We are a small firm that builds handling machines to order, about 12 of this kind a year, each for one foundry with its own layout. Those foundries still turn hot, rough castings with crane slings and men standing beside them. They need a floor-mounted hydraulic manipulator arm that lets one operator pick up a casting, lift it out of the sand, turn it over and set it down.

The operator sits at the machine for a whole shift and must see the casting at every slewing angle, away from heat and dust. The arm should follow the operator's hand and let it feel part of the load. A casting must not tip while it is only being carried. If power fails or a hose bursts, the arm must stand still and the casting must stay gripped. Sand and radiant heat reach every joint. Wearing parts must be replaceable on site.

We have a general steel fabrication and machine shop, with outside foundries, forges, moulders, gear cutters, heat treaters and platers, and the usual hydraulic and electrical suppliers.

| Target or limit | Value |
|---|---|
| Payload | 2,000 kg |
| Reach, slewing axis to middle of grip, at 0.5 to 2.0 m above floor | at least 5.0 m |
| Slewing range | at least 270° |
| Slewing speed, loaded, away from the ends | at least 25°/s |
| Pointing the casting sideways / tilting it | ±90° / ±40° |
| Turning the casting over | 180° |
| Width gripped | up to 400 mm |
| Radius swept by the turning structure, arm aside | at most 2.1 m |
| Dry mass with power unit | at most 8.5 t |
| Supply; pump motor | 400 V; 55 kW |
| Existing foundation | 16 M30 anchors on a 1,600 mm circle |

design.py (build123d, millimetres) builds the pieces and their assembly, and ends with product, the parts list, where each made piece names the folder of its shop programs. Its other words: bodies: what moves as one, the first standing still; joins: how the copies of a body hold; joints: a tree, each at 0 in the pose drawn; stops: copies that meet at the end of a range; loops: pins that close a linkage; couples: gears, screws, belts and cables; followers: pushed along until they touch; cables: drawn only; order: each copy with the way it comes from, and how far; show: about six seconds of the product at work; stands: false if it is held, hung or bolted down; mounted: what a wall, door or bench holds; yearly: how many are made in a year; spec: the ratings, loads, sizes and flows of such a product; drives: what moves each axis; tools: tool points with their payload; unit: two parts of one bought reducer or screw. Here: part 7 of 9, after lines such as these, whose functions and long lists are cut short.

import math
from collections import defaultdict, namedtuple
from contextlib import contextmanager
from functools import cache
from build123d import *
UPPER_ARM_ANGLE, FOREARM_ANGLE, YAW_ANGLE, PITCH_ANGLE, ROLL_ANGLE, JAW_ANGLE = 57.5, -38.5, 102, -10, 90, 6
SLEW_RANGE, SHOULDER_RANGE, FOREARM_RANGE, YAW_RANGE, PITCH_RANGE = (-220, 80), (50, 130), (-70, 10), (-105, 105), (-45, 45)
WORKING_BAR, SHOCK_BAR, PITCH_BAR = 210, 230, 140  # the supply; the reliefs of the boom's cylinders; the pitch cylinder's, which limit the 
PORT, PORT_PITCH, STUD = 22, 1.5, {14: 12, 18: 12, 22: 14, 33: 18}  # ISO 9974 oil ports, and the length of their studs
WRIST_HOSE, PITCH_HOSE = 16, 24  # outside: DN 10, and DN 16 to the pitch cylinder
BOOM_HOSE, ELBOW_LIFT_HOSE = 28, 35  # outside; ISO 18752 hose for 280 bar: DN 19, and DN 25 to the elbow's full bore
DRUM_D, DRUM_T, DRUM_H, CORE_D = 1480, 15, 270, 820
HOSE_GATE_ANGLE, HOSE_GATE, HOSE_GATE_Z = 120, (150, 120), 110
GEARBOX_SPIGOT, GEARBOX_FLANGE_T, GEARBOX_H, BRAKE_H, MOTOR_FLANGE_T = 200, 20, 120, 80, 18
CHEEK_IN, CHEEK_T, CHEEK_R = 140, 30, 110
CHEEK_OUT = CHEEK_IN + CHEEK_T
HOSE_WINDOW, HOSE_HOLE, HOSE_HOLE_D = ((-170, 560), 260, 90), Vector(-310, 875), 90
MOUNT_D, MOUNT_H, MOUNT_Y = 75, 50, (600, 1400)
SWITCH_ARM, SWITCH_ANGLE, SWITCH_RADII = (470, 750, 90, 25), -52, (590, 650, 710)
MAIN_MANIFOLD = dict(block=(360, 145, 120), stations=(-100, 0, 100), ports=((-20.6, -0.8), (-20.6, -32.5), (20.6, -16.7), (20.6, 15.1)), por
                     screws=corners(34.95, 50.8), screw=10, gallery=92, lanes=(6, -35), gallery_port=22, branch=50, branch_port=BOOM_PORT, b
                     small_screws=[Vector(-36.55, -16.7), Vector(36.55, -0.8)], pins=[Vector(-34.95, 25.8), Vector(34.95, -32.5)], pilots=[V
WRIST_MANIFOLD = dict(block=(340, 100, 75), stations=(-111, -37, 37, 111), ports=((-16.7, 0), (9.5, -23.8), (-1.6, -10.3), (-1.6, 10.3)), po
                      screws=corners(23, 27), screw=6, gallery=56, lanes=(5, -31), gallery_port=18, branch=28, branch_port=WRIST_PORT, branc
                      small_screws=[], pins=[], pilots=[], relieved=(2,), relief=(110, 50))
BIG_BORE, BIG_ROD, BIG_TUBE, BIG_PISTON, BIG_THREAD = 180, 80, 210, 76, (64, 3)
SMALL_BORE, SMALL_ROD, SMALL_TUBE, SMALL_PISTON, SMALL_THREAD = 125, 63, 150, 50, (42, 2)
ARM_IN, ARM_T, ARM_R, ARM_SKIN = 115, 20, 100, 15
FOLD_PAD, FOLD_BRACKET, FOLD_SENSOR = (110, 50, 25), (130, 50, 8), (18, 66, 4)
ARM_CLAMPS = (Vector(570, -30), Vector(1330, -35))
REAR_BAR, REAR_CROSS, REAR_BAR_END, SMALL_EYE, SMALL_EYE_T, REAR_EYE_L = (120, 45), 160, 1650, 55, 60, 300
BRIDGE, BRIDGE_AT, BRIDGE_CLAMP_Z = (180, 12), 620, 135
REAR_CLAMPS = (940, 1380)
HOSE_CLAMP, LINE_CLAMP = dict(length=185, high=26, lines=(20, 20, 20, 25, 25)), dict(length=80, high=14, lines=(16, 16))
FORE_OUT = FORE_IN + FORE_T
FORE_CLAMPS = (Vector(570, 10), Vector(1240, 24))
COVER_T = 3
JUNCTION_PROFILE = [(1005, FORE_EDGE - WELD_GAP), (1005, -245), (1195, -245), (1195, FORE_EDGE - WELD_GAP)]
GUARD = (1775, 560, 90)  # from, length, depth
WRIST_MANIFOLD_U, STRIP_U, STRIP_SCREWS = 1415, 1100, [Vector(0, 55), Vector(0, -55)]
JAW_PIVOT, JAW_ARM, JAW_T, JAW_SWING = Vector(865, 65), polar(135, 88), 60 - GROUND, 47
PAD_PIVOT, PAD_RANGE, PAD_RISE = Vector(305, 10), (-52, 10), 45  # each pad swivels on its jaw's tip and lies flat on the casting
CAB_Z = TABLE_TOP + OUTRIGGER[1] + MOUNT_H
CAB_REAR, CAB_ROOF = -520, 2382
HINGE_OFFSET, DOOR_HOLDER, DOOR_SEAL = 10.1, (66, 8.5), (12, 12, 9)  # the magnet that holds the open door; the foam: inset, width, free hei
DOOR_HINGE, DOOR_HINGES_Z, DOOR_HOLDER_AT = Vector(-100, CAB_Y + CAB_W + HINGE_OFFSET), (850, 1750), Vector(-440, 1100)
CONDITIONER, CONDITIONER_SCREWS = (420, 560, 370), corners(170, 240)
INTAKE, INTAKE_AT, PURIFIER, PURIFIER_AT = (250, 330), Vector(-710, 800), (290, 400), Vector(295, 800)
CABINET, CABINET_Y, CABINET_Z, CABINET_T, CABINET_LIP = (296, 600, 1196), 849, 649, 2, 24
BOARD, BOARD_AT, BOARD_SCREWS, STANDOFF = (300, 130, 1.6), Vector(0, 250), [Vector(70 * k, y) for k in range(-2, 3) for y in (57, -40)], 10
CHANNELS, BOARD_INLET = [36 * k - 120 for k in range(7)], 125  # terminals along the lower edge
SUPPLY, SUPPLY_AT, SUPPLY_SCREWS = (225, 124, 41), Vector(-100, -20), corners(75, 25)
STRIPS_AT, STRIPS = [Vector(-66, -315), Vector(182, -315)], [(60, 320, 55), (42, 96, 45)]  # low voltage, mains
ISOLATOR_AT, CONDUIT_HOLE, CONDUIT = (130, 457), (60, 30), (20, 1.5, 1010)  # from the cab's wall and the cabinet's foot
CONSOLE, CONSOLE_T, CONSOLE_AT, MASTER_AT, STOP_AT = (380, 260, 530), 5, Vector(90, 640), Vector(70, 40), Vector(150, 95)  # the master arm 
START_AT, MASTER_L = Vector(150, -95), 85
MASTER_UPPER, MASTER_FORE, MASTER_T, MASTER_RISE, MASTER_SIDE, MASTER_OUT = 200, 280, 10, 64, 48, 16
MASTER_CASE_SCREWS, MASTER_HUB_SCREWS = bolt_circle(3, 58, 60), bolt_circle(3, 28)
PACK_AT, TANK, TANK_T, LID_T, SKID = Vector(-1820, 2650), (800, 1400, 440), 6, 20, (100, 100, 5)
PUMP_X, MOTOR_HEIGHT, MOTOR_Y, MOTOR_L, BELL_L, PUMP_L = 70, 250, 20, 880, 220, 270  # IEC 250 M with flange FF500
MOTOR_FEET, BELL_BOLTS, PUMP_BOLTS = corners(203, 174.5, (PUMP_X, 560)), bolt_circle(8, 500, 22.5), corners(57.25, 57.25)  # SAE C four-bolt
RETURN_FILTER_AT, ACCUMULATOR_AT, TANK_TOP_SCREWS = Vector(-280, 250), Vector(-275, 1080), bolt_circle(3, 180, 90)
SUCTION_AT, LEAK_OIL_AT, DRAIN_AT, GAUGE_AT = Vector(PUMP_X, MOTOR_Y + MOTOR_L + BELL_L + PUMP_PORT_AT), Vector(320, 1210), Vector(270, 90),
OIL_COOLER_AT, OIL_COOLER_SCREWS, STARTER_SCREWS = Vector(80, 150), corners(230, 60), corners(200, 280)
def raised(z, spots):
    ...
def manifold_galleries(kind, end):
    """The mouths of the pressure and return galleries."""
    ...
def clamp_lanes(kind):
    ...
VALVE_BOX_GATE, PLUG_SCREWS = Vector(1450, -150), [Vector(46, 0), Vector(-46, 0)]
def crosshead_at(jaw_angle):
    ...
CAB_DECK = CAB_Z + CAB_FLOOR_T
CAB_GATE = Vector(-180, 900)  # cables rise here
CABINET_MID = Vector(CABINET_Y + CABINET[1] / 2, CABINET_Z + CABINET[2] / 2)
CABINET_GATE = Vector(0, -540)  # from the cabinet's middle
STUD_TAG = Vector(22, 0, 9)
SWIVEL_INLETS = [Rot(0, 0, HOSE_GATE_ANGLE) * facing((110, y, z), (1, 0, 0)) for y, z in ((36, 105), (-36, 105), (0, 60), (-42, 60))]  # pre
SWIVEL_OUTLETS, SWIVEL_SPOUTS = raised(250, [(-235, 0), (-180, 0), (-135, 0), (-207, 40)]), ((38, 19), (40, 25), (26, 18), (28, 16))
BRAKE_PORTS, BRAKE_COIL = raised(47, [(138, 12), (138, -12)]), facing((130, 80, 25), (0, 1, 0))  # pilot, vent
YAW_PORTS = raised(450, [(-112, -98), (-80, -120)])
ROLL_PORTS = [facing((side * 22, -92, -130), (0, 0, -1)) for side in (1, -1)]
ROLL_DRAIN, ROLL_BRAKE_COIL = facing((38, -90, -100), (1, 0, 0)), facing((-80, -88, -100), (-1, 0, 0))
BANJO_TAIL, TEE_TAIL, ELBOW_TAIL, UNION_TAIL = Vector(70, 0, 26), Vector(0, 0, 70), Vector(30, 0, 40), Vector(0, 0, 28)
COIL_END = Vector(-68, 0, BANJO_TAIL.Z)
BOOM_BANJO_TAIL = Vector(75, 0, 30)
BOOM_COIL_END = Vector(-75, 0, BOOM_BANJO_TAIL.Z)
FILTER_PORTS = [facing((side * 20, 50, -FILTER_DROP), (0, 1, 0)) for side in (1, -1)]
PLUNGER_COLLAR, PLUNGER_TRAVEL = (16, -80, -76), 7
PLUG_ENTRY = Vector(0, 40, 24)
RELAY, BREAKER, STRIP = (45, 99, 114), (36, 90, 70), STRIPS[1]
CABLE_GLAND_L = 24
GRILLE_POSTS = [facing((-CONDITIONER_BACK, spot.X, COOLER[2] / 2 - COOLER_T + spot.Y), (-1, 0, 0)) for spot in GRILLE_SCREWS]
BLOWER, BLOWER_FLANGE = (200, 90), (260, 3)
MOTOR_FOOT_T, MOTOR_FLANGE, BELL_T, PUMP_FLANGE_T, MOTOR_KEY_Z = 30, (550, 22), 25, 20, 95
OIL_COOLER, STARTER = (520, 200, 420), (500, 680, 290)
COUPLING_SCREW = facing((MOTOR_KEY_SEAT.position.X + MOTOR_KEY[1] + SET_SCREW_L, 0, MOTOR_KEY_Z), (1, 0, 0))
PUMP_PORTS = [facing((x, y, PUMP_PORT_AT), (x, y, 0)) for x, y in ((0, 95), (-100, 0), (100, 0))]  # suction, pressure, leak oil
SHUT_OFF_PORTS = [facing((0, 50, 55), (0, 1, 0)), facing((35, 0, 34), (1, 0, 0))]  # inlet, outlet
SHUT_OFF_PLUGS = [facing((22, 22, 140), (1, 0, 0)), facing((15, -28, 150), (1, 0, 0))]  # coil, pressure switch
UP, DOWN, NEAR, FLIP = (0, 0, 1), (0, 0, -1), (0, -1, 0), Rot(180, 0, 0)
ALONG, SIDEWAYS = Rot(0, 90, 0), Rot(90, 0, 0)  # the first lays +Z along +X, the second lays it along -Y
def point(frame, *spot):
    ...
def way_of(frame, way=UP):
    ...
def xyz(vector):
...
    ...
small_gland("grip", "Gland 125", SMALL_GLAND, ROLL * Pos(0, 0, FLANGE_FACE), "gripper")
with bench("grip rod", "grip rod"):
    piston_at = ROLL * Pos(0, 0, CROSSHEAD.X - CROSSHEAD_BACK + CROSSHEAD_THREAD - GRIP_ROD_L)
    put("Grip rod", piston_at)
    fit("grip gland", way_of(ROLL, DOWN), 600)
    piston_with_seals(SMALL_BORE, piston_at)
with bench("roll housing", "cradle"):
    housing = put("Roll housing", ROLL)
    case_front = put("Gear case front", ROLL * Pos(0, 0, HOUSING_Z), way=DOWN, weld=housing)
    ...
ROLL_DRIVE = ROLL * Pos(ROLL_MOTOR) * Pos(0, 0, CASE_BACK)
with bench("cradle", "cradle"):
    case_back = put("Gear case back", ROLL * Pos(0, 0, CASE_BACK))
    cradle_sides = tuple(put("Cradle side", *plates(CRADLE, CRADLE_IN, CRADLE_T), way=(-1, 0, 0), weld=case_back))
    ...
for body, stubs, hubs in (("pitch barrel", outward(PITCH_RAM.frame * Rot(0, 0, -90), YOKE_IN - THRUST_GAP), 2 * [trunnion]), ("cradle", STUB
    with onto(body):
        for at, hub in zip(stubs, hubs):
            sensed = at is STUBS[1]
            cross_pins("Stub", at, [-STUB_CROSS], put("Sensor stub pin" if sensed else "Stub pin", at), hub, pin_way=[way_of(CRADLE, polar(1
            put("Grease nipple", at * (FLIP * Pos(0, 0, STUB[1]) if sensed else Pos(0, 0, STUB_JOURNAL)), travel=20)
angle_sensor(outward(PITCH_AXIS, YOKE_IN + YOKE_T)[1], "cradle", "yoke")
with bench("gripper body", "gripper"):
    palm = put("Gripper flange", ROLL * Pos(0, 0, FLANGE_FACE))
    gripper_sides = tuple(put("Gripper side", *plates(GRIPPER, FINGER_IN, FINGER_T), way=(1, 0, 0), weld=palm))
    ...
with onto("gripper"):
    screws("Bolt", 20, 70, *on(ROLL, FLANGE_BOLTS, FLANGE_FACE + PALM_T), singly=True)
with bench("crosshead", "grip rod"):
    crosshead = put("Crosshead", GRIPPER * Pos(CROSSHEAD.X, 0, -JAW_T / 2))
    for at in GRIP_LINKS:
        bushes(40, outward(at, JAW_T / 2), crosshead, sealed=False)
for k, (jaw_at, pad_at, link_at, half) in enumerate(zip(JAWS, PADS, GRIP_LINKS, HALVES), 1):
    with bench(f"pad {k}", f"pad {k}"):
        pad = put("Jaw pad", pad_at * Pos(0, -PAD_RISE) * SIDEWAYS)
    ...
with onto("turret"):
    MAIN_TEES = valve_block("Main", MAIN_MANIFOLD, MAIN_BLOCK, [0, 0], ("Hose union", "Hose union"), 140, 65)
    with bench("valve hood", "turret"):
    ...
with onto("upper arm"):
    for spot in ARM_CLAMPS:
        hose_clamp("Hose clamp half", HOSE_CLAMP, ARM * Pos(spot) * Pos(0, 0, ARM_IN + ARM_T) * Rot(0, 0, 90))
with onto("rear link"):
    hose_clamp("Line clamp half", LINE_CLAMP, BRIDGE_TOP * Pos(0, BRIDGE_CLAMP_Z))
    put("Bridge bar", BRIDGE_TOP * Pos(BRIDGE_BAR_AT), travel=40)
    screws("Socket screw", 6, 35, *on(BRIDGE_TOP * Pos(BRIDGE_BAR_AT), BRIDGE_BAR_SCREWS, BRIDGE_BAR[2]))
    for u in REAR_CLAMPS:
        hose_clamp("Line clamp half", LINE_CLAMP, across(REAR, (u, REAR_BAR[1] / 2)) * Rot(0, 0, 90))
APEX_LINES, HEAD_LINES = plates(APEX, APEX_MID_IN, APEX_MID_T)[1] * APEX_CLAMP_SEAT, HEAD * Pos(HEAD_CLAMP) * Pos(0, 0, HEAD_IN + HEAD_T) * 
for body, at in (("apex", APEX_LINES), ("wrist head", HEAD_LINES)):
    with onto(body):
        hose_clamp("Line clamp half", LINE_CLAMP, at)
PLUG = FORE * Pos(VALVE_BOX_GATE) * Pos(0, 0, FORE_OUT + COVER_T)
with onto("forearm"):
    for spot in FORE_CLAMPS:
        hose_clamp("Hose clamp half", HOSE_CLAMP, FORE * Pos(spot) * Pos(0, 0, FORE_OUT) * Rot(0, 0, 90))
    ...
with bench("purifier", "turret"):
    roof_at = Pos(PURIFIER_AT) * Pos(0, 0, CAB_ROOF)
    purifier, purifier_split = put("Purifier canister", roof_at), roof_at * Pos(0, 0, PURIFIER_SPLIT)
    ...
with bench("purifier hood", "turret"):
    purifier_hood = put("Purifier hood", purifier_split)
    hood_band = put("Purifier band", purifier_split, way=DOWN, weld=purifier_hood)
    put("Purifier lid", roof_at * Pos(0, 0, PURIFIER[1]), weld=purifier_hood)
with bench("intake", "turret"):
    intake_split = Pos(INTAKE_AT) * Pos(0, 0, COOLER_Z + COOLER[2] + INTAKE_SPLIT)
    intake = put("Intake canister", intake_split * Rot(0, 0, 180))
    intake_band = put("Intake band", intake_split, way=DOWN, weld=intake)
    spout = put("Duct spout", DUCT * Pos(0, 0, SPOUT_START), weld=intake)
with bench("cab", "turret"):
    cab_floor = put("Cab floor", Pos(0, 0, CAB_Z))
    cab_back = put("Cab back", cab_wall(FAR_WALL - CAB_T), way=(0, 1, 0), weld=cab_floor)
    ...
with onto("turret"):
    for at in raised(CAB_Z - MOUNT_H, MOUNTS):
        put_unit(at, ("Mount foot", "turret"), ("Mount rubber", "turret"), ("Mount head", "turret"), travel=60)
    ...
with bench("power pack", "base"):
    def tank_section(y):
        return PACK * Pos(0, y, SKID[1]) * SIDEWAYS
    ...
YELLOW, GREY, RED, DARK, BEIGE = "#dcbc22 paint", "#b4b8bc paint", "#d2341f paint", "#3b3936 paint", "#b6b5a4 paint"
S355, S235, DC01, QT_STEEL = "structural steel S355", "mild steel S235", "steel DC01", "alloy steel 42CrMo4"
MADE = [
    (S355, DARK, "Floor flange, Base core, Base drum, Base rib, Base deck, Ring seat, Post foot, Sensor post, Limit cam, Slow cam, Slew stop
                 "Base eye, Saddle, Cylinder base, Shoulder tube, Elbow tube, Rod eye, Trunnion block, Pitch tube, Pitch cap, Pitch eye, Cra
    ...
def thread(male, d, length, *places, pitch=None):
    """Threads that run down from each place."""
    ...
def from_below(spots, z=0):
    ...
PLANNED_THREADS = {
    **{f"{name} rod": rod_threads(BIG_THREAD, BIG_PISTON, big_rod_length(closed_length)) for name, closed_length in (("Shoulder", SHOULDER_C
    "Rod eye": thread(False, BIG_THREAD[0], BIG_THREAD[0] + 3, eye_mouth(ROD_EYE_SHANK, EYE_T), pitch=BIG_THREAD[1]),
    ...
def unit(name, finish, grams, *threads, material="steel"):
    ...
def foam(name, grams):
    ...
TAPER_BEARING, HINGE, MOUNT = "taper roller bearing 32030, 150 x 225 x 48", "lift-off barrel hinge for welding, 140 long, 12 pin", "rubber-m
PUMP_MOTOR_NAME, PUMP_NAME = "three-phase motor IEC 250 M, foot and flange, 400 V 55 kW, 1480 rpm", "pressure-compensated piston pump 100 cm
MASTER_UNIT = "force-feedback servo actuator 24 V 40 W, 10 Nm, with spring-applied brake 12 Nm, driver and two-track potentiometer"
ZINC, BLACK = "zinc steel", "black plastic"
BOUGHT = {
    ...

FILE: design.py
    "Cabinet seal": foam("sealing strip 12 x 5, cut to length", 35),
    "Junction seal": foam("sealing strip 20 x 15, cut to length", 9),
    "Air collar": foam("air duct collar 350 x 300 x 28", 110),
    "Door holder": unit("rubber-coated pot magnet, 66 across, 180 N, M6", "black rubber", 105, thread(False, 6, DOOR_HOLDER[1], FLIP)),
    "Grab rail": unit("weld-on grab rail, tube 25 x 2.5, 600 long", YELLOW, 980, material=S235),
    "Mount foot": unit(MOUNT, ZINC, 134, thread(True, 12, 15)),
    "Mount rubber": unit(MOUNT, "black rubber", 218, material="rubber CR"),
    "Mount head": unit(MOUNT, ZINC, 135, thread(False, 12, 17, Pos(0, 0, MOUNT_H))),
    "Air conditioner": unit("crane-cab air conditioner 230 V 1500 W, supply and return air in one mouth", DARK, 62000, thread(False, 6, 14, *GRILLE_POSTS), thread(False, 8, 16, *from_below(CONDITIONER_SCREWS))),
    "Duct hose": unit("corrugated air hose 108 bore", "black rubber", 700, material="rubber CR"),
    "Duct clip": {**unit("worm-drive hose clip 100 to 120", ZINC, 40), "flexible": True},
    "Duct coupling": {**unit("pipe coupling clip for 108 pipe", ZINC, 150), "flexible": True},
    **{f"{name} ring": {**unit(f"clamping ring clip with toggle lever for {d} flanged pipe", ZINC, d), "flexible": True} for name, (d, _) in (("Intake", INTAKE), ("Purifier", PURIFIER))},
    "Air filter": unit("cab air filter cartridge H13 with carbon layer, 210 across and 400 high", "white plastic", 2600, material="PP"),
    "Blower": unit("cab pressurising fan 24 V 60 W, 90 m3/h, with finger guard", BLACK, 1600, material="PA6"),
    "Seat": unit("operator's suspension seat with armrests", BLACK, 38000),
    "Master actuator": unit(MASTER_UNIT, "black aluminium", 700, thread(False, 5, 13, *raised(0, MASTER_CASE_SCREWS)), material="aluminium"),
    "Master actuator output": unit(MASTER_UNIT, "aluminium", 160, thread(False, 5, 13, *raised(MASTER_OUT, MASTER_HUB_SCREWS)), material="aluminium"),
    "Master handle": unit("three-axis control handle with grip trigger, guarded release button and enabling switch", BLACK, 520, thread(False, 5, 13, *raised(0, MASTER_HUB_SCREWS)), material="aluminium"),
    "Pump motor": unit(PUMP_MOTOR_NAME, "#8d7f3a paint", 315000, material="cast iron"),
    "Pump motor shaft": unit(PUMP_MOTOR_NAME, "steel", 95000),
    "Coupling": unit("jaw coupling size 65, 625 Nm, keyed bore 65 and splined SAE C", "steel", 8000, thread(False, 12, 18, COUPLING_SCREW * Pos(0, 0, -7))),
    "Bell housing": unit("bell housing, IEC 250 to SAE C", YELLOW, 24000, thread(False, 16, BELL_T, *from_below(BELL_BOLTS)), thread(False, 12, 26, *raised(BELL_L, PUMP_BOLTS)), material="aluminium"),
    "Pump": unit(PUMP_NAME, DARK, 45000, material="cast iron"),
    "Pump shaft": unit(PUMP_NAME, "steel", 7000),
    "Return filter": unit("tank-top return filter 10 micron, with filler and breather", DARK, 6500, material="aluminium"),
    "Accumulator": unit("bladder accumulator 20 L, 330 bar, on safety block with check valve, 230 bar relief and 24 V dump valve", DARK, 68000),
    "Shut-off valve": unit("pilot-operated 3/2 seat valve, 160 L/min, 315 bar, 24 V 19 W: without current it shuts its inlet and vents its outlet; with pressure switch at 150 bar", DARK, 7500),
    "Oil cooler": unit("air-blast oil cooler 18 kW, fan 400 V 0.75 kW", YELLOW, 42000, thread(False, 10, 20, *from_below(OIL_COOLER_SCREWS)), material="aluminium"),
    "Starter box": unit("enclosed star-delta starter 400 V 55 kW, with isolator, fuses, overload relay and 230 V outlet", BEIGE, 48000, thread(False, 10, 20, *from_below(STARTER_SCREWS))),
    "Manhole gasket": unit("flat gasket for a 300 cleaning cover, NBR", "black rubber", 110, material="rubber NBR"),
    "Sight glass": unit("oil sight glass M22 x 1.5", "brass", 60, thread(True, PORT, STUD[PORT]), material="brass"),
}
STANDARDS = {"Bolt": "ISO4017", "Socket screw": "ISO4762", "Button screw": "ISO7380", "Pan screw": "ISO7045", "Nut": "ISO4032"}
PIECES = {
    **{name: {"folder": name.lower().replace(" ", "_"), "material": material, "finish": finish, **({"threads": PLANNED_THREADS[name]} if name in PLANNED_THREADS else {})}
       for material, finish, names in MADE for name in names.split(", ")},
    **{name: {"bought": name.replace(kind, standard)} for kind, standard in STANDARDS.items() for name in PLACES if name.startswith(kind + " M")},
    **BOUGHT,
}


# ================================================================ how it moves
def joint(name, carrier, body, frame, span=None, kind="hinge", way=UP, **more):
    return {"name": name, "type": kind, "on": carrier, "moves": body, "at": xyz(frame.position), "axis": xyz(way_of(frame, way)), **({"range": list(span)} if span else {}), **more}


def loop(first, second, frame):
    return {"between": [first, second], "at": xyz(frame.position), "axis": xyz(way_of(frame))}


def from_pose(angle, low, high):
    return round(low - angle, 2), round(high - angle, 2)


def ram_joints(name, carrier, body, frame, span, **more):
    """An axis with the cylinder that works it."""
    cylinder = RAMS[name]
    return [joint(f"{name} cylinder", f"{name} barrel", f"{name} rod", cylinder.frame, sorted(map(cylinder.extension, span)), "slide", (1, 0, 0), **more),
            joint(f"{name} barrel", carrier, f"{name} barrel", cylinder.frame),
            joint(name, carrier, body, frame, span)]

JOINTS = [
    joint("slew", "base", "turret", TABLE, SLEW_RANGE),
    joint("slew pinion", "turret", "slew pinion", DRIVE),
    joint("slew rotor", "turret", "slew rotor", DRIVE),
    joint("slow switch", "turret", "slow switch", SWITCHES * Pos(SWITCH_RADII[1], 0, PLUNGER_COLLAR[1]), (0, PLUNGER_TRAVEL), "slide"),
    *ram_joints("elbow", "turret", "crank", CRANK, from_pose(FOREARM_ANGLE, *FOREARM_RANGE)),
    *ram_joints("shoulder", "turret", "upper arm", ARM, from_pose(UPPER_ARM_ANGLE, *SHOULDER_RANGE), after={"elbow cylinder": RAMS["elbow"].extension(40)}),
    joint("forearm pivot", "upper arm", "forearm", FORE),
    joint("front link pivot", "crank", "front link", FRONT),
    joint("rear link pivot", "turret", "rear link", REAR),
    joint("apex pivot", "forearm", "apex", APEX),
    joint("level link pivot", "apex", "level link", LEVEL),
    joint("head pivot", "forearm", "wrist head", HEAD),
    joint("yaw", "wrist head", "yoke", YAW, from_pose(YAW_ANGLE, *YAW_RANGE)),
    *ram_joints("pitch", "yoke", "cradle", PITCH_AXIS, from_pose(PITCH_ANGLE, *PITCH_RANGE)),
    joint("roll", "cradle", "gripper", ROLL, (-180, 180)),
    joint("roll pinion", "cradle", "roll pinion", ROLL_DRIVE),
    joint("grip", "gripper", "grip rod", ROLL, from_pose(CROSSHEAD.X, crosshead_at(JAW_SWING), crosshead_at(0)), "slide"),
    *[joint(f"jaw {k}", "gripper", f"jaw {k}", at) for k, at in enumerate(JAWS, 1)],
    *[joint(f"grip link {k}", "grip rod", f"grip link {k}", at) for k, at in enumerate(GRIP_LINKS, 1)],
    *[joint(f"pad {k}", f"jaw {k}", f"pad {k}", at, PAD_RANGE, holds_by=[f"Dust seal 40-{2 * k - 1}", f"Pad lug-{2 * k - 1}"]) for k, at in enumerate(PADS, 1)],
    joint("pump", "base", "pump rotor", PUMP),
    joint("door", "turret", "door", DOOR_AXIS * Pos(0, 0, DOOR_HINGES_Z[0]), (-180, 0), holds_by="hand", lifts_off=True),
    joint("latch", "door", "latch", LATCH, (-90, 0), holds_by=["Latch rose-1", "Latch handle-1"]),
    joint("master slew", "turret", "master turret", MASTER_YAW, (-15, 15)),  # sets the slewing speed
    joint("master shoulder", "master turret", "master arm", MASTER_SHOULDER, from_pose(UPPER_ARM_ANGLE, *SHOULDER_RANGE), after={"master elbow": 30}),
    joint("master elbow", "master arm", "master hand", MASTER_ELBOW, from_pose(FOREARM_ANGLE - UPPER_ARM_ANGLE, -128, -40)),
]
LOOPS = [
    loop("shoulder rod", "upper arm", PIVOTS["lever"].frame),
    loop("elbow rod", "crank", PIVOTS["crank heel"].frame),
    loop("front link", "forearm", PIVOTS["forearm lever"].frame),
    loop("rear link", "apex", PIVOTS["apex rear"].frame),
    loop("level link", "wrist head", PIVOTS["level"].frame),
    loop("pitch rod", "cradle", PIVOTS["tail"].frame),
    *[loop(f"grip link {k}", f"jaw {k}", at * Pos(JAW_ARM)) for k, at in enumerate(JAWS, 1)],
]


def drive(name, fixed, moving, rated, peak, speed):
    return {"joint": name, "by": [fixed, moving], "rated": rated, "peak": peak, "speed": speed, "brake": True}


def thrust(bore, rod=0, bar=WORKING_BAR):
    return round(math.pi / 4 * (bore**2 - rod**2) * bar / 10, -3)


# Weight and payload take under three quarters of each boom cylinder's force; the rest is left for the valve and for speeding up.
# Slew, roll and master arm have friction brakes; the cylinders and the yaw are locked by their load-holding valves
DRIVES = [
    drive("slew", "Slew motor-1", "Slew motor shaft-1", 30000, 36000, 30),
    drive("shoulder cylinder", "Shoulder tube-1", "Shoulder rod-1", *2 * [thrust(BIG_BORE, BIG_ROD)], 58),  # it pulls to lift; 15 degrees a second on 71 L/min
    drive("elbow cylinder", "Elbow tube-1", "Elbow rod-1", *2 * [thrust(BIG_BORE)], 90),  # 20 degrees a second on 137 L/min
    drive("yaw", "Yaw actuator-1", "Yaw actuator shaft-1", 14000, 14000, 30),
    drive("pitch cylinder", "Pitch tube-1", "Pitch rod-1", *2 * [thrust(SMALL_BORE, bar=PITCH_BAR)], 95),  # 30 degrees a second on 70 L/min
    drive("roll", "Roll motor-1", "Roll motor shaft-1", 6000, 6000, 60),
    drive("grip", "Spindle-1", "Grip rod-1", *2 * [thrust(SMALL_BORE)], 60),
    *[drive(f"master {name}", f"Master actuator-{k}", f"Master actuator output-{k}", 10, 20, 120) for k, name in enumerate(("slew", "shoulder", "elbow"), 1)],
]


def pose(seconds, jaws, **axes):
    master = {"master slew": axes["slew"] / 5, "master shoulder": axes["shoulder"], "master elbow": axes["elbow"] - axes["shoulder"]}
    cylinders = {f"{name} cylinder": cylinder.extension(axes.pop(name)) for name, cylinder in RAMS.items()}
    grip = {"grip": round(crosshead_at(jaws) - CROSSHEAD.X, 2), "pad 1": -jaws, "pad 2": -jaws}
    return {"move": {**axes, **cylinders, **grip, **master}, "seconds": seconds}


# ================================================================ hoses and cables
# Oil, 210 bar, 140 L/min: tank > pump > accumulator > shut-off valve > rotary union > pressure filter > main manifold > boom > wrist manifold; back through union, cooler and return filter.
#   Main valves 1 to 3 feed slew motor (and release its brake), elbow and shoulder cylinder; wrist valves 1 to 4 feed grip, roll (and release its brake), pitch and yaw.
#   The slew stops on its relief valves (36 kNm), behind two holding valves; the brake sets 2 s later and only parks it. Neither puts more than 7.7 kNm on the gearbox.
#   A shock in a cylinder passes its holding valve's relief and then the relief plate's, to the return: both are set to 230 bar in slew and boom, to 140 bar in the pitch. The other side refills from the return.
#   The pitch thus yields at 1.3 times the rated load's weight, before the yaw's bearing has its 50 kNm and before the casting slips.
#   The grip's two check valves always let it close; it opens only while their coils have current. What it has clamped stays clamped, with its own accumulator behind the valve.
#   Leak oil has its own line, under 1 bar: roll motor > roll case > boom, and slew brake > slew motor; both > the union's third way > tank. The pump's runs straight into the tank.
# 400 V, 125 A: works' mains > starter box (isolator, fuses, star-delta contactors) > pump motor 100 A, cooler fan 2 A.
# 230 V, 16 A, 2.5 mm2: starter box > slip ring > terminal block > isolator > mains breaker > air conditioner 8 A, power supply 3 A. The slip ring's control cores branch off to the signal strip.
#   Green-yellow wires join the studs of panel, cabinet, its door, cab, turret and power pack; two straps bridge the boom's bushes.
# 24 V, 25 A: power supply > 4 mm2 > control breaker, whose channels are set to their wires:
#   1 sensors 0.7 A (2 A, 0.25 mm2); 2 blower 2.5 A (4 A, 0.75 mm2); 3 relays, dump and shut-off valves 2.2 A (3 A, 0.75 mm2); 4 master's brakes 1.2 A (2 A, 0.5 mm2); and through the contactor's four poles:
#   5 servo board 2 A (3 A, 0.5 mm2); 6 master actuators 3 x 1.6 A (6 A, 0.75 mm2); 7 turret's coils 7 x 0.8 A (6 A, 0.75 mm2); 8 wrist's coils 5 x 0.8 A (6 A, 0.75 mm2).
#   Stop relay: the stop button lies in its two channels, the start button resets it. Through the slip ring it holds the starter in and the dump valve shut, and it feeds the enabling relay.
#   Enabling relay: door switch and the handle's enabling switch. It sets the master's brakes at once, so that the boom comes to rest on its servos, and 0.5 s later drops shut-off valve and contactor.
#   The contactor's coil also runs through the shut-off valve's pressure switch, so it drops under 150 bar. Without it the servo valves centre, the holding valves shut, and slew and roll brakes set.
#   With it the holding valves stand open, and the pressure sensors see the load. The grip's two coils are fed only through the handle's release button.
#   Servo board, one channel an axis: master potentiometer or handle less angle sensor > valve coil 15 mA; the two pressure sensors > master actuator.
#   The grip's channel raises the pressure to what the trigger asks for. The master elbow's track lies in series with the master shoulder's second one.
#   The slew's three switches lie in its valve's lead: the middle one puts in a resistor (8 degrees a second), each end switch a diode, which passes only the way back.
#   The fold sensor drops the limit relay, whose diodes let shoulder and elbow only unfold.
#   The overload relay reads the pitch cylinder's pressure sensors and drops at 110% of the rated load; its diodes let shoulder, elbow and pitch only lower.
#   Every 24 V and signal core meets its fellow on the signal strip: board 56 poles, coils 16, feeds 16, switches and relays 24.
#   Turret loom: main valves, their pressure sensors, holding valves and slew brake. Two boom looms: junction box (angle and fold sensors, wrist's coils), harness plug (wrist valves, pressure sensors).
WORLD, CABLES = Pos(), []


def via(body, frame, *spots):
    """Way points (x, y, z), or with the direction after them; at a cable's end the direction points out of the fitting."""
    return [(body, point(frame, *spot[:3]), way_of(frame, spot[3:]) if spot[3:] else None) for spot in spots]


def mouth(body, at, length=0):
    return via(body, at, (0, 0, length, *UP))


def banjo(name, k, body, tail=BANJO_TAIL):
    return via(body, BANJOS[name][k], (*tail, 1, 0, 0))


def boom_banjo(name, k):
    return banjo(name, k, f"{name} barrel", BOOM_BANJO_TAIL)


def coil(name, k, body, end=COIL_END):
    return via(body, BANJOS[name][k], (*end, -1, 0, 0))


def cable(d, *stretches, finish="black rubber"):
    points, through = sum(stretches, []), []
    for k, (body, spot, way) in enumerate(points):
        last = k == len(points) - 1
        if way is None:
            way = sum(((b[1] - a[1]).normalized() for a, b in zip(points[max(k - 1, 0):k + 1], points[max(k, 1):k + 2])), Vector())
        elif last:
            way = -way
        through.append([body, [round(v, 1) for v in spot], [round(v, 3) for v in way.normalized()]])
    CABLES.append({"d": d, "finish": finish, "through": through})


def turret(*spots):
    return via("turret", WORLD, *spots)


def backwards(points):
    return [(body, spot, way if way is None else -way) for body, spot, way in points[::-1]]


def tag(name, body="turret"):
    return via(body, EARTHS[name], (*STUD_TAG, 1, 0, 0))


def to_swivel(k):
    """From the power pack along the floor and through the base's gates, clear of their edges; this stretch lies still."""
    inlet = SWIVEL * SWIVEL_INLETS[k]
    _, side, high = point(Rot(0, 0, -HOSE_GATE_ANGLE), inlet.position)
    lane = (36, -36, 0, -68)[k]
    return (via("base", PACK, (475 - 1.5 * lane, 620, 185), (560 - 1.5 * lane, 330, 20, 0.2, -1, 0))
            + via("base", Rot(0, 0, HOSE_GATE_ANGLE), (1350, lane, 20, -1, 0, 0), (DRUM_D / 2 + 30, side, high, -1, 0, 0)) + mouth("base", inlet, 25))


def from_swivel(k):
    return mouth("turret", SWIVEL * SWIVEL_OUTLETS[k], 25)


CABINET_GATE_AT, MAINS_LANE = CABINET_MID + CABINET_GATE, 8


def lane_of(k):
    return 22 * (k % 3 - 1), 22 * (k // 3 - 1)


def cab_gate(a, b):
    return turret((CAB_GATE.X + a, CAB_GATE.Y - b, CAB_Z + 5, *UP))


def cabinet_gate(a, b):
    return turret(*[(CAB_REAR + x, CABINET_GATE_AT.X + a, CABINET_GATE_AT.Y + b, -1, 0, 0) for x in (15, -15)])


def terminal(strip, along, side):
    return via("turret", FITTINGS * Pos(STRIPS_AT[strip]), (along, side * STRIPS[strip][0] / 2, 30, 0, side, 0.3))


def under_cab(k):
    """Under the cab, through its floor and back wall to the cabinet's terminals; k is one of nine lanes."""
    a, b = lane_of(k)
    return (turret((CAB_GATE.X + a, CAB_GATE.Y - 200, 525 + b, 0, 1, 0)) + cab_gate(a, b) + turret((CAB_GATE.X - 130, CABINET_GATE_AT.X - 90 + a, 770 - b)) + cabinet_gate(a, b)
            + via("turret", FITTINGS, (-65 + 15 * k, -490, 95)) + (terminal(1, -10, -1) if k == MAINS_LANE else terminal(0, 28 * k - 110, -1)))


def to_cabinet(k):
    a, b = lane_of(k)
    return turret((HOSE_WINDOW[0][0] + 60 + a, CHEEK_OUT, HOSE_WINDOW[0][1] + b, 0, 1, 0)) + under_cab(k)


def from_near_side(k):
    a, b = lane_of(k)
    return turret((HOSE_WINDOW[0][0] + 90 + a, -CHEEK_IN - CHEEK_T / 2, HOSE_WINDOW[0][1] + b, 0, 1, 0)) + to_cabinet(k)


# power pack and supply
ACCUMULATOR_BLOCK, RETURN_HEAD = (LID * Pos(spot) * Pos(0, 0, 55) for spot in (ACCUMULATOR_AT, RETURN_FILTER_AT))
STARTER_FOOT, OIL_COOLER_BACK = STARTER_WALL * Pos(0, -STARTER[1] / 2, 140) * SIDEWAYS, OIL_COOLER_SEAT * Pos(0, OIL_COOLER[1] / 2, 70) * Rot(-90, 0, 0)
PRESSURE_IN, RETURN_IN, PRESSURE_ON, RETURN_ON = (MAIN_BLOCK * at * Pos(UNION_TAIL) for end in (-1, 1) for at in manifold_galleries(MAIN_MANIFOLD, end))
cable(56, mouth("base", PUMP * PUMP_PORTS[0], 20), mouth("base", LID * Pos(SUCTION_AT), -330))
cable(32, mouth("base", PUMP * PUMP_PORTS[1], 20), via("base", LID, (-175, 1340, 235), (-270, 1285, 100)), via("base", ACCUMULATOR_BLOCK, (0, 55, 0, 0, 1, 0)))
cable(16, mouth("base", PUMP * PUMP_PORTS[2], 20), via("base", LID, (295, 1270, 215)), mouth("base", LEAK_OIL, UNION_TAIL.Z))
cable(32, via("base", ACCUMULATOR_BLOCK, (0, -90, 0, *NEAR)), mouth("base", SHUT_OFF * SHUT_OFF_PORTS[0], 20))
cable(32, mouth("base", SHUT_OFF * SHUT_OFF_PORTS[1], 20), via("base", LID, (-60, 835, 25, 1, 0, 0), (380, 835, 25, 1, 0, 0), (555, 755, -150)), to_swivel(0))
cable(32, from_swivel(0), turret((-232, -35, 485), (-230, -155, 562), (-345, -255, 615), (-590, -285, 520)), mouth("turret", FILTER * FILTER_PORTS[0], 25))
cable(30, mouth("turret", FILTER * FILTER_PORTS[1], 25), turret((-650, -270, 490), (-600, -215, 530)), mouth("turret", PRESSURE_IN))
cable(33, mouth("base", OIL_COOLER_BACK * Pos(200, 0)), via("base", PACK, (380, 545, 1600), (475, 655, 1480), (500, 720, 560, *DOWN)), to_swivel(1))
cable(33, from_swivel(1), turret((-165, -40, 485), (-120, -200, 565), (-235, -315, 545), (-460, -235, 520)), mouth("turret", RETURN_IN))
cable(24, mouth("base", LEAK_LINE, UNION_TAIL.Z), via("base", LID, (455, 935, 150), (560, 860, 20), (580, 780, -200)), to_swivel(3))
LEAK_TEE = (-185, -235, 595)
cable(24, from_swivel(3), turret((-200, -10, 535), (-185, -155, 580), (*LEAK_TEE, 0, -1, 0.2)))
cable(33, mouth("base", OIL_COOLER_BACK * Pos(-200, 0)), via("base", PACK, (-160, 560, 1560), (-250, 600, 1300), (-305, 55, 915), (-270, 10, 715)), via("base", RETURN_HEAD, (0, -90, 0, *NEAR)))
cable(28, mouth("base", STARTER_FOOT * Pos(60, 0)), via("base", PACK, (520, 500, 640), (440, 680, 800), (350, 680, 1070)), via("base", MOTOR, (PUMP_X + 115, 680, MOTOR_HEIGHT + 280, 1, 0, 0)))
cable(12, via("base", STARTER_WALL, (120, STARTER[1] / 2, 140, 0, 1, 0)), via("base", OIL_COOLER_SEAT, (OIL_COOLER[0] / 2, 0, 150, 1, 0, 0)))
cable(32, mouth("base", STARTER_FOOT * Pos(-120, 0)), via("base", PACK, (560, 260, 200), (600, 520, 17, 0, 1, 0), (600, TANK[1], 17, 0, -1, 0)))
cable(18, mouth("base", STARTER_FOOT * Pos(200, 0)), via("base", PACK, (520, 640, 500)), to_swivel(2))
cable(18, from_swivel(2), turret((-137, 35, 480)), to_cabinet(MAINS_LANE))
cable(8, under_cab(MAINS_LANE)[-2:-1], terminal(0, 145, -1))
cable(8, mouth("base", STARTER_FOOT * Pos(130, 40)), via("base", PACK, (520, 560, 650)), via("base", LID, (370, 797, 12, -1, 0, 0), (-90, 797, 12, -1, 0, 0), (-160, 960, 45)), via("base", ACCUMULATOR_BLOCK, (55, 0, 0, 1, 0, 0)))
for plug in SHUT_OFF_PLUGS:
    cable(6, via("base", LID, (-90, 797, 12, -1, 0, 0), (-175, 800, 80)), mouth("base", SHUT_OFF * plug))

# slew motor, brake and main cylinders
SLEW_TEES, ELBOW_TEES, SHOULDER_TEES = ([mouth("turret", at, TEE_TAIL.Z) for at in MAIN_TEES[k:k + 2]] for k in (0, 2, 4))
cable(24, SLEW_TEES[0], turret((-165, -210, 760), (40, -410, 830)), banjo("slew", 1, "turret"))
cable(24, SLEW_TEES[1], turret((-785, -235, 725), (-790, -210, 640), (-715, -190, 590), (-550, -225, 645), (-325, -250, 635), (-60, -385, 675), (-85, -540, 805)), banjo("slew", 0, "turret"))
cable(14, via("turret", SLEW_MOTOR, (80, -20, 190, 1, 0, 0)), via("turret", DRIVE, (165, -5, 320)), mouth("turret", DRIVE * Pos(0, 0, GEARBOX_H) * BRAKE_PORTS[0]))
cable(12, mouth("turret", DRIVE * Pos(0, 0, GEARBOX_H) * BRAKE_PORTS[1]), via("turret", SLEW_MOTOR, (69, -12, 60, 1, 0, 0)))
cable(16, via("turret", SLEW_MOTOR, (-35, -60, 70, -0.5, -0.87, 0)), turret((-290, -310, 730), (-215, -295, 630), (*LEAK_TEE, 0, -1, 0.2)))
cable(BOOM_HOSE, ELBOW_TEES[0], turret((-345, -212, 868), (-310, -143, 863)), boom_banjo("elbow", 1))
cable(ELBOW_LIFT_HOSE, ELBOW_TEES[1], turret((-782, -217, 859), (-830, -154, 843)), boom_banjo("elbow", 0))
cable(BOOM_HOSE, SHOULDER_TEES[0], turret((-350, -242, 997), (-315, -247, 1069), (-346, -241, 1165), (-462, -190, 1217), (-546, -42, 1204)), boom_banjo("shoulder", 0))
cable(BOOM_HOSE, SHOULDER_TEES[1], turret((-834, -253, 916), (-868, -212, 825), (-817, -144, 767), (-697, -96, 792), (-617, -118, 913), (-596, -123, 1104), (-479, -126, 1195)), boom_banjo("shoulder", 1))


def up_the_boom(lane):
    """From the turntable through the clamps of the upper arm, past the elbow, and through the forearm's first clamp."""
    arm_z, fore_z = ARM_IN + ARM_T + HOSE_CLAMP["high"], FORE_OUT + HOSE_CLAMP["high"]
    return (turret((150 - lane, -275 - lane / 3, 545, 1, 0, 0), (300 - lane / 2, -250 - lane / 2, 680), (245 - lane / 2, -235 - lane / 2, 900))
            + via("upper arm", ARM, (280, -55 + lane / 2, 190 + lane / 3), *[(spot.X, spot.Y + lane, arm_z, 1, 0, 0) for spot in ARM_CLAMPS], (1595, -5 + lane / 2, 230 + lane / 4))
            + via("apex", APEX, (40, -55 + lane / 3, 295 + lane / 2, 1, 0, 0))
            + via("forearm", FORE, (335, 5 + lane / 2, 205 + lane / 2), (FORE_CLAMPS[0].X, FORE_CLAMPS[0].Y + lane, fore_z, 1, 0, 0)))


def second_clamp(lane):
    return via("forearm", FORE, (900, lane - 20, 160), (FORE_CLAMPS[1].X, FORE_CLAMPS[1].Y + lane, FORE_OUT + HOSE_CLAMP["high"], 1, 0, 0))


LANES = clamp_lanes(HOSE_CLAMP)
# Pressure and return for the wrist go round the hood's edge and turn down behind the sweep of the rear link's fork.
BEHIND_THE_FORK = (((-545, -182, 1121, 0.6, 0.4, 0.7), (-470, -148, 1147, 0.95, 0.25, -0.15), (-349, -201, 1057, 0.35, -0.6, -0.7), (-282, -236, 968), (-211, -271, 827)),
                   ((-501, -185, 1121, 0.65, 0.3, 0.7), (-433, -167, 1147, 1, 0.1, -0.05), (-329, -188, 1061, 0.15, -0.25, -0.95), (-292, -213, 944), (-158, -259, 814)))
for k, (start, end, lane) in enumerate(zip((PRESSURE_ON, RETURN_ON), manifold_galleries(WRIST_MANIFOLD, 1), LANES[:2:-1])):
    cable(25, mouth("turret", start), turret(*BEHIND_THE_FORK[k], (-60 + 28 * k, -280, 625)), up_the_boom(lane), second_clamp(lane),
          via("forearm", FORE, (1575 - 40 * k, -15 - 20 * k, 210), (1725 - 30 * k, -100 - 10 * k, 205), (1750 - 20 * k, -130, 70)), mouth("forearm", WRIST_BLOCK * end * Pos(UNION_TAIL)))
cable(20, via("forearm", PLUG, (*PLUG_ENTRY, 0, 1, 0)), via("forearm", FORE, (1400, -20, 150)), backwards(up_the_boom(LANES[1]) + second_clamp(LANES[1])), turret((-20, -255, 545)), from_near_side(1))
cable(20, via("forearm", JUNCTION, (0, 42, STRIP[2] + 9, -1, 0, 0)), via("forearm", FORE, (JUNCTION_PROFILE[0][0], -163, 62, -1, 0, 0)), via("forearm", FORE, (915, -190, 85), (840, -180, 200), (715, -90, 225)),
      backwards(up_the_boom(LANES[0])), turret((15, -265, 520)), from_near_side(2))
LEAK_JOINT = (GUARD[0], -152, 60)
cable(20, turret((*LEAK_TEE, 0.6, -1, 0), (-40, -290, 565)), up_the_boom(LANES[2]), second_clamp(LANES[2]), via("forearm", FORE, (1510, 40, 180), (1585, -140, 230), (1675, -180, 95), (*LEAK_JOINT, -1, 0, 0)))

# the wrist's eight hoses: out of the valve box, along the guard, and in loops to each axis
GUARD_END = GUARD[0] + GUARD[1]
GUARD_LANES = ((-259, 25), (-241, 43), (-219, 65), (-197, 87))  # grip, roll, pitch, yaw: depth at the valve box's mouth, and from the guard's middle


def along_guard(k):
    """Tee k of the wrist manifold; even ones lie on the far side."""
    side, (depth, lane) = (1 if k % 2 else -1), GUARD_LANES[k // 2]
    u = WRIST_MANIFOLD_U + WRIST_MANIFOLD["stations"][k // 2]
    return (via("forearm", WRIST_TEES[k], (*ELBOW_TAIL, 1, 0, 0)) + (via("forearm", FORE, (1610, depth, side * 90, 1, 0, 0)) if u < 1500 else [])
            + via("forearm", FORE, (GUARD[0], -175, side * lane, 1, 0, 0), (GUARD_END, -175, side * lane, 1, 0, 0)))


def under_yoke(k):
    """The slack for the yaw hangs under its axis; lanes 4 and 5 are wider, for the pitch hoses."""
    lane = 18 * (k - 2.5) + (PITCH_HOSE - WRIST_HOSE) * min(max(k - 3.5, 0), 2)
    return via("wrist head", YAW, (-590, lane, -55), (-280, lane - 85, -290)) + via("yoke", YOKE, (-20, 30 + lane, -315))


for k in (0, 1):
    cable(WRIST_HOSE, along_guard(k), under_yoke(k), via("yoke", YOKE, (400, 320 + 18 * k, -300), (620, 330 + 18 * k, -130)), via("cradle", ROLL, (200, 130 + 20 * k, 230 + 130 * k)), banjo("grip", k, "cradle"))
    cable(WRIST_HOSE, along_guard(2 + k), under_yoke(2 + k), via("yoke", YOKE, (0, -200, -400 - 25 * k), (190, -115 - 40 * k, -460)), mouth("cradle", ROLL_DRIVE * ROLL_PORTS[k], 25))
    cable(PITCH_HOSE, along_guard(4 + k), under_yoke(4 + k), via("yoke", YOKE, (140 - 35 * k, 25, -355 + 75 * k), (252 - 15 * k, 220 + 25 * k, -205), (330 + 5 * k, 245 + 60 * k, 150 + 30 * k)), banjo("pitch", k, "pitch barrel"))
    lane = clamp_lanes(LINE_CLAMP)[1 - k]
    cable(WRIST_HOSE, along_guard(6 + k), via("forearm", FORE, (2560, -235 + 18 * k, 100)), via("wrist head", HEAD, (-205, -25 + 20 * k, 175)),
          via("wrist head", HEAD_LINES, *[(lane, y, LINE_CLAMP["high"], 0, 1, 0) for y in (-20, 20)]),
          via("wrist head", HEAD, (85 + 20 * k, 315, 230 + 15 * k), (150 + 45 * k, 425 - 5 * k, 145 + 20 * k)), mouth("wrist head", YAW * YAW_PORTS[k], 25))

# angle sensors, limit switches, valve looms
SLEW_SENSOR, SHOULDER_SENSOR, ELBOW_SENSOR, YAW_SENSOR, HEAD_SENSOR, ROLL_SENSOR, PITCH_SENSOR = SENSORS
cable(8, mouth("turret", SLEW_SENSOR), turret((-40, 25, 625), (-150, 95, 595)), to_cabinet(6))
cable(8, mouth("turret", SHOULDER_SENSOR), turret((90, -330, 950), (40, -215, 800), (-50, -225, 620)), from_near_side(7))
cable(10, via("turret", SWITCHES, (SWITCH_RADII[2], 22, -30, 0, 1, 0), (SWITCH_RADII[1], 80, -25), (570, 90, 0), (480, 70, 15)), turret((200, -230, 510), (-40, -215, 545)), from_near_side(3))
for radius in SWITCH_RADII[:2]:
    cable(8, via("turret", SWITCHES, (radius, 22, -30, 0, 1, 0), (radius - 30, 78, -20)))
VALVE_LOOM = (-500, -440, 675)
for k, x in enumerate(MAIN_MANIFOLD["stations"]):
    cable(6, mouth("turret", MAIN_BLOCK * valve_seat(MAIN_MANIFOLD, k), MAIN_MANIFOLD["valve"][3]), turret((-520, -515, 765 + x / 2), (*VALVE_LOOM, *NEAR)))
for at in MAIN_TEES:
    tip = point(at, 65, 0, 42)
    cable(5, via("turret", at, (65, 0, 42, 1, 0, 0)), turret((tip.X, -430, tip.Z - 10), (tip.X / 2 - 250, -510, tip.Z / 2 + 330), (*VALVE_LOOM, *NEAR)))
cable(16, turret((*VALVE_LOOM, 0, 1, 0), (-450, -280, 675), (-290, -255, 680), (-110, -260, 620)), from_near_side(4))
WRIST_LOOM = FORE * Pos(VALVE_BOX_GATE) * Pos(0, 0, FORE_OUT + COVER_T)
cable(4, via("forearm", WRIST_LOOM, (-22, -8, 0, *DOWN)), via("forearm", FORE, (1420, -170, 90), (1390, -190, 85), (1265, -170, 75), (1285, -270, -55)),
      *[via("forearm", WRIST_BLOCK * valve_seat(WRIST_MANIFOLD, k), (0, 0, WRIST_MANIFOLD["valve"][3] + 2)) for k in range(len(WRIST_MANIFOLD["stations"]))])
SENSOR_LOOM = CABLES[-1]["through"][4][1]
for side in (0, 1):
    cable(4, *[via("forearm", at, (-40, 0, ELBOW_TAIL.Z - 11)) for at in WRIST_TEES[side::2][::-1]], via("forearm", FORE, (1240, -145, 80 * (2 * side - 1))), via("forearm", WORLD, SENSOR_LOOM))


def into_junction(k):
    return via("forearm", FORE, (JUNCTION_PROFILE[0][0], -188 + 9 * k, 45, 1, 0, 0)) + via("forearm", JUNCTION, (-STRIP[0] / 2, 42 - 8 * (k % 2), 42 - 6 * k, -1, 0, 0))


def wrist_sensor_way(k):
    """Back along the guard and the forearm's far side to the junction box."""
    return via("forearm", FORE, (GUARD_END, -135, 10 * k - 40, -1, 0, 0), (GUARD[0], -135, 10 * k - 70, -1, 0, 0), (1680, -125, -115), (1560, -125 - 9 * k, -125), (990, -170 - 9 * k, -130),
               (925, -240 - 9 * k, -50), (945, -215, 35)) + into_junction(k)


cable(8, mouth("wrist head", HEAD_SENSOR), via("wrist head", HEAD, (-55, -75, 285), (-210, -90, 145)), via("forearm", FORE, (2500, -150, 10)), wrist_sensor_way(0))
cable(8, mouth("wrist head", YAW_SENSOR), via("wrist head", HEAD, (230, 430, 60), (-60, 300, 175), (-210, 0, 150)), via("forearm", FORE, (2540, -160, 60)), wrist_sensor_way(1))
cable(8, mouth("yoke", PITCH_SENSOR), via("yoke", YOKE, (390, 310, -230)), backwards(under_yoke(6)), wrist_sensor_way(2))
cable(8, mouth("cradle", ROLL_SENSOR), via("cradle", ROLL, (57, -5, -100), (79, -205, -125)), via("yoke", YOKE, (160, 60, -300)), backwards(under_yoke(-1)), wrist_sensor_way(3))
cable(8, mouth("apex", ELBOW_SENSOR), via("apex", APEX, (45, -5, 355)), via("forearm", FORE, (345, -40, 180), (570, -70, 178), (750, -115, 205), (850, -195, 170), (930, -175, 75)), into_junction(4))

cable(6, mouth("upper arm", FOLD_EYE, FOLD_SENSOR[1]), via("upper arm", ARM, (1580, -170, -225)), via("apex", APEX, (0, -150, -215)),
      via("forearm", FORE, (300, -80, -150), (780, -130, -125), (900, -250, -135), (915, -290, -30), (945, -215, 62), (JUNCTION_PROFILE[0][0], -184, 62, 1, 0, 0)), via("forearm", JUNCTION, (-STRIP[0] / 2, 26, 12, -1, 0, 0)))

# the coils of holding valves and brakes, and the roll unit's leak oil
COIL_LOOM = (-600, 205, 740)
for name, k, spots in (("shoulder", 0, ((-850, 70, 1160), (-820, 195, 1140), (-700, 205, 900))), ("shoulder", 1, ((-385, 125, 1235), (-500, 190, 1130), (-590, 205, 900))),
                       ("elbow", 0, ((-800, 190, 835), (-680, 215, 820))), ("elbow", 1, ((-480, 105, 870), (-680, 105, 860), (-775, 155, 845), (-690, 220, 835)))):
    cable(6, coil(name, k, f"{name} barrel", BOOM_COIL_END), turret(*spots, (*COIL_LOOM, *UP)))
cable(12, turret((*COIL_LOOM, *DOWN), (-500, 215, 660), (-270, 215, 640), (-190, 420, 560)), under_cab(4)[:1])  # joins the turret loom
for k in (0, 1):
    cable(6, coil("slew", k, "turret"), turret((-360, -400 + 25 * k, 880), (-330, -290, 740), (-290, -255, 680)))
cable(6, mouth("turret", DRIVE * Pos(0, 0, GEARBOX_H) * BRAKE_COIL), turret((-140, -580, 625), (-95, -400, 610), (-110, -260, 620)))
WRIST_COIL_LOOM = (120, -110, -320)
for k in (0, 1):
    cable(5, coil("pitch", k, "pitch barrel"), via("yoke", YOKE, (380 - 20 * k, -245, 360 - 125 * k), (300 - 15 * k, -250, -150), (*WRIST_COIL_LOOM, 1, -0.5, 0.3)))
    cable(5, coil("grip", k, "cradle"), via("cradle", ROLL, (-200, 140, 235 + 120 * k)), via("yoke", YOKE, (620, -330 - 10 * k, -130), (400, -310 - 10 * k, -300), (*WRIST_COIL_LOOM, 1, -0.5, 0.3)))
cable(5, mouth("cradle", ROLL_DRIVE * ROLL_BRAKE_COIL), via("yoke", YOKE, (330, -170, -420), (*WRIST_COIL_LOOM, 1, -0.5, 0.3)))
cable(10, via("yoke", YOKE, (*WRIST_COIL_LOOM, -1, 0.5, -0.3)), backwards(under_yoke(-2)), wrist_sensor_way(-1)[:-2],
      via("forearm", FORE, (JUNCTION_PROFILE[0][0], -170, 38, 1, 0, 0)), via("forearm", JUNCTION, (-STRIP[0] / 2, 18, 30, -1, 0, 0)))
cable(12, mouth("cradle", ROLL_DRIVE * ROLL_DRAIN, 8), via("cradle", ROLL, (185, -255, 5), (230, -85, 105)), mouth("cradle", CASE_UNIONS[1], UNION_TAIL.Z))
cable(16, mouth("cradle", CASE_UNIONS[0], UNION_TAIL.Z), via("cradle", ROLL, (140, 275, 180), (240, 125, 215)), via("yoke", YOKE, (620, 366, -130), (400, 356, -300), (155, 80, -425)), backwards(under_yoke(7)),
      via("forearm", FORE, (GUARD_END, *LEAK_JOINT[1:], -1, 0, 0), (*LEAK_JOINT, 1, 0, 0)))

# the boom's two earth straps run down the rear link
for k, (lane, start) in enumerate(zip(clamp_lanes(LINE_CLAMP), (tag("apex", "apex") + via("apex", APEX, (-185, 220, -295), (-245, 255, -230)),
                                                                tag("forearm", "forearm") + via("apex", APEX, (175, 65, -105), (70, 240, -100), (-125, 265, -195))))):
    high = LINE_CLAMP["high"]
    cable(16, start, via("apex", APEX_LINES, *[(lane, y, high, 0, -1, 0) for y in (20, -20)]), via("apex", APEX, (-275, 125 + lane, 45 + lane), (-450, 50 + lane, lane)),
          via("rear link", REAR, (1560, 130 + lane, lane), *[(u, REAR_BAR[1] / 2 + high, lane, -1, 0, 0) for u in REAR_CLAMPS[::-1]]),
          via("rear link", BRIDGE_TOP, (110 + 10 * k, lane + 10, 40), *[(lane, BRIDGE_CLAMP_Z + y, high, 0, 1, 0) for y in (-20, 20)], (20 * k - 230, 245, 30)),
          turret((25 * k - 250, 260, 1000), (25 * k - 250, 290, 620), (20 * k - 262, 560, 540, 0, 1, 0)), tag("turret"))

# cabinet
PSU_OUT, BOARD_EDGE = FITTINGS * Pos(SUPPLY_AT) * Pos(SUPPLY[0] / 2 - 7, 0, SUPPLY[2] - 15), SERVO * Pos(0, -BOARD[1] / 2 + 6, BOARD[2] + 10)
SWITCH_BACK, (STOP_RELAY, ENABLING_RELAY, CONTACTOR, LIMIT_RELAY, MAINS_BREAKER, CONTROL_BREAKER, OVERLOAD_RELAY) = ISOLATOR * FLIP * Pos(0, 0, CABINET_T + 60), DEVICES
GREY_WIRE, BLUE_WIRE, EARTH_WIRE = "grey rubber", "blue rubber", "#8fb51e rubber"


def pole(device, along, side):
    """A terminal at the upper or lower end."""
    _, length, high = BREAKER if device is MAINS_BREAKER else RELAY
    return via("turret", device, (along, side * length / 2, 0.6 * high, 0, side, 0))


def panel(*spots):
    return via("turret", FITTINGS, *spots)


cable(6, terminal(1, 10, 1), panel((200, -235, 95), (180, -170, 120)), mouth("turret", SWITCH_BACK * Pos(10, 0)), finish=GREY_WIRE)
cable(6, mouth("turret", SWITCH_BACK * Pos(-10, 0)), panel((195, -115, 95), (175, -110, 60)), pole(MAINS_BREAKER, 0, 1), finish=GREY_WIRE)
cable(6, pole(MAINS_BREAKER, -9, -1), panel((130, -275, 65), (95, -200, 110), (70, -115, 130), (10, -85, 75)), mouth("turret", PSU_OUT * Pos(0, -30)), finish=GREY_WIRE)
cable(6, mouth("turret", PSU_OUT * Pos(0, 30)), panel((15, -20, 75), (15, -95, 70)), pole(CONTROL_BREAKER, 0, 1), finish=BLUE_WIRE)
cable(6, pole(CONTROL_BREAKER, 9, -1), panel((77, -298, 95), (85, -175, 100)), pole(STOP_RELAY, -10, -1), finish=BLUE_WIRE)
for along in (-15, -6):
    cable(5, pole(CONTROL_BREAKER, along, -1), terminal(0, 102 + along, 1), finish=BLUE_WIRE)
cable(6, pole(OVERLOAD_RELAY, 0, -1), terminal(0, 47, 1), finish=GREY_WIRE)
for first, second in ((STOP_RELAY, ENABLING_RELAY), (ENABLING_RELAY, CONTACTOR)):
    cable(6, pole(first, 10, 1), via("turret", first, (27, 75, 70)), pole(second, -10, 1), finish=BLUE_WIRE)
cable(6, pole(CONTACTOR, 10, 1), via("turret", BOARD_EDGE, (BOARD_INLET, 0, 0, *NEAR)), finish=BLUE_WIRE)
for relay, along, between in ((STOP_RELAY, 122, (78, -190, 50)), (ENABLING_RELAY, 133, (100, -190, 50)), (CONTACTOR, 144, (122, -150, 60)), (LIMIT_RELAY, 155, (135, -150, 90))):
    cable(8, pole(relay, 10, -1), panel(between), terminal(0, along, 1), finish=GREY_WIRE)
for k, x in enumerate(CHANNELS):
    cable(6, via("turret", BOARD_EDGE, (x, 0, 0, *NEAR)), panel((-200 + 24 * k, 20, 60), (-170 + 18 * k, -200, 50)), terminal(0, 24 * k - 145, 1), finish=GREY_WIRE)
CONDUIT_FOOT, CONDUIT_HEAD = CONDUIT_AT.position, point(CONDUIT_AT, 0, 0, CONDUIT[2])
cable(10, pole(MAINS_BREAKER, 9, -1), panel((205, -505, 85), (230, -550, 45)), via("turret", CABINET_GLAND, (0, 0, -12, *UP), (0, 0, CABLE_GLAND_L, *UP)),
      turret((-570, 785, 695), (-550, 775, 725), (*CONDUIT_FOOT, *UP), (*CONDUIT_HEAD, *UP)), turret((-600, 790, 1865), (-830, 670, 1790), (-915, 545, 1790)),
      via("turret", COOLER_GLAND, (0, 0, CABLE_GLAND_L, *DOWN), (0, 0, -12, *DOWN), (40, -25, -130, 0, 0.6, 0.8)))
cable(5, tag("panel"), panel((130, -380, 15), (180, -360, 40)), terminal(1, 15, -1), finish=EARTH_WIRE)
cable(5, tag("panel"), panel((140, -410, 35), (215, -430, 105)), tag("cabinet"), finish=EARTH_WIRE)
cable(5, tag("cabinet"), panel((225, -490, 135), (205, -435, 235)), tag("cabinet door"), finish=EARTH_WIRE)
cable(5, tag("panel"), panel((110, -455, 25), (55, -520, 30)), backwards(cabinet_gate(38, 12)), turret((-475, 1230, 760)), tag("cab"), finish=EARTH_WIRE)
cable(5, tag("cab"), turret((-450, 1250, 780), (-225, 960, 720)), backwards(cab_gate(-40, -12)), turret((-235, 990, 560)), tag("turret"), finish=EARTH_WIRE)
cable(8, tag("power pack", "base"), via("base", STARTER_WALL, (275, -320, 25), (265, -410, 80)), mouth("base", STARTER_FOOT * Pos(230, -30)), finish=EARTH_WIRE)

# cab
CONSOLE_FOOT = (CONSOLE_AT.X, CONSOLE_AT.Y + 40, CAB_DECK + 150)
cable(12, turret((*CONSOLE_FOOT, *DOWN), (30, 770, 680), (-120, 800, 690), (-330, 1000, 760)), cabinet_gate(-38, 0), panel((60, -490, 80)), terminal(0, 128, -1))
for spot in (STOP_AT, START_AT):
    cable(6, via("turret", DESK * Pos(spot), (0, 0, -CONSOLE_T - 60, *DOWN)), turret((*CONSOLE_FOOT, *UP)))
cable(6, via("turret", BLOWER_AT, (-BLOWER[0] / 2, 0, 40, -1, 0, 0)), turret((0, 900, 2360), (-440, 1040, 2360, -1, 0, 0), (-505, 1050, 2280, *DOWN), (-505, 1060, 860, *DOWN), (-450, 1110, 740)),
      cabinet_gate(-14, 36), panel((40, -480, 95)), terminal(0, 112, -1))
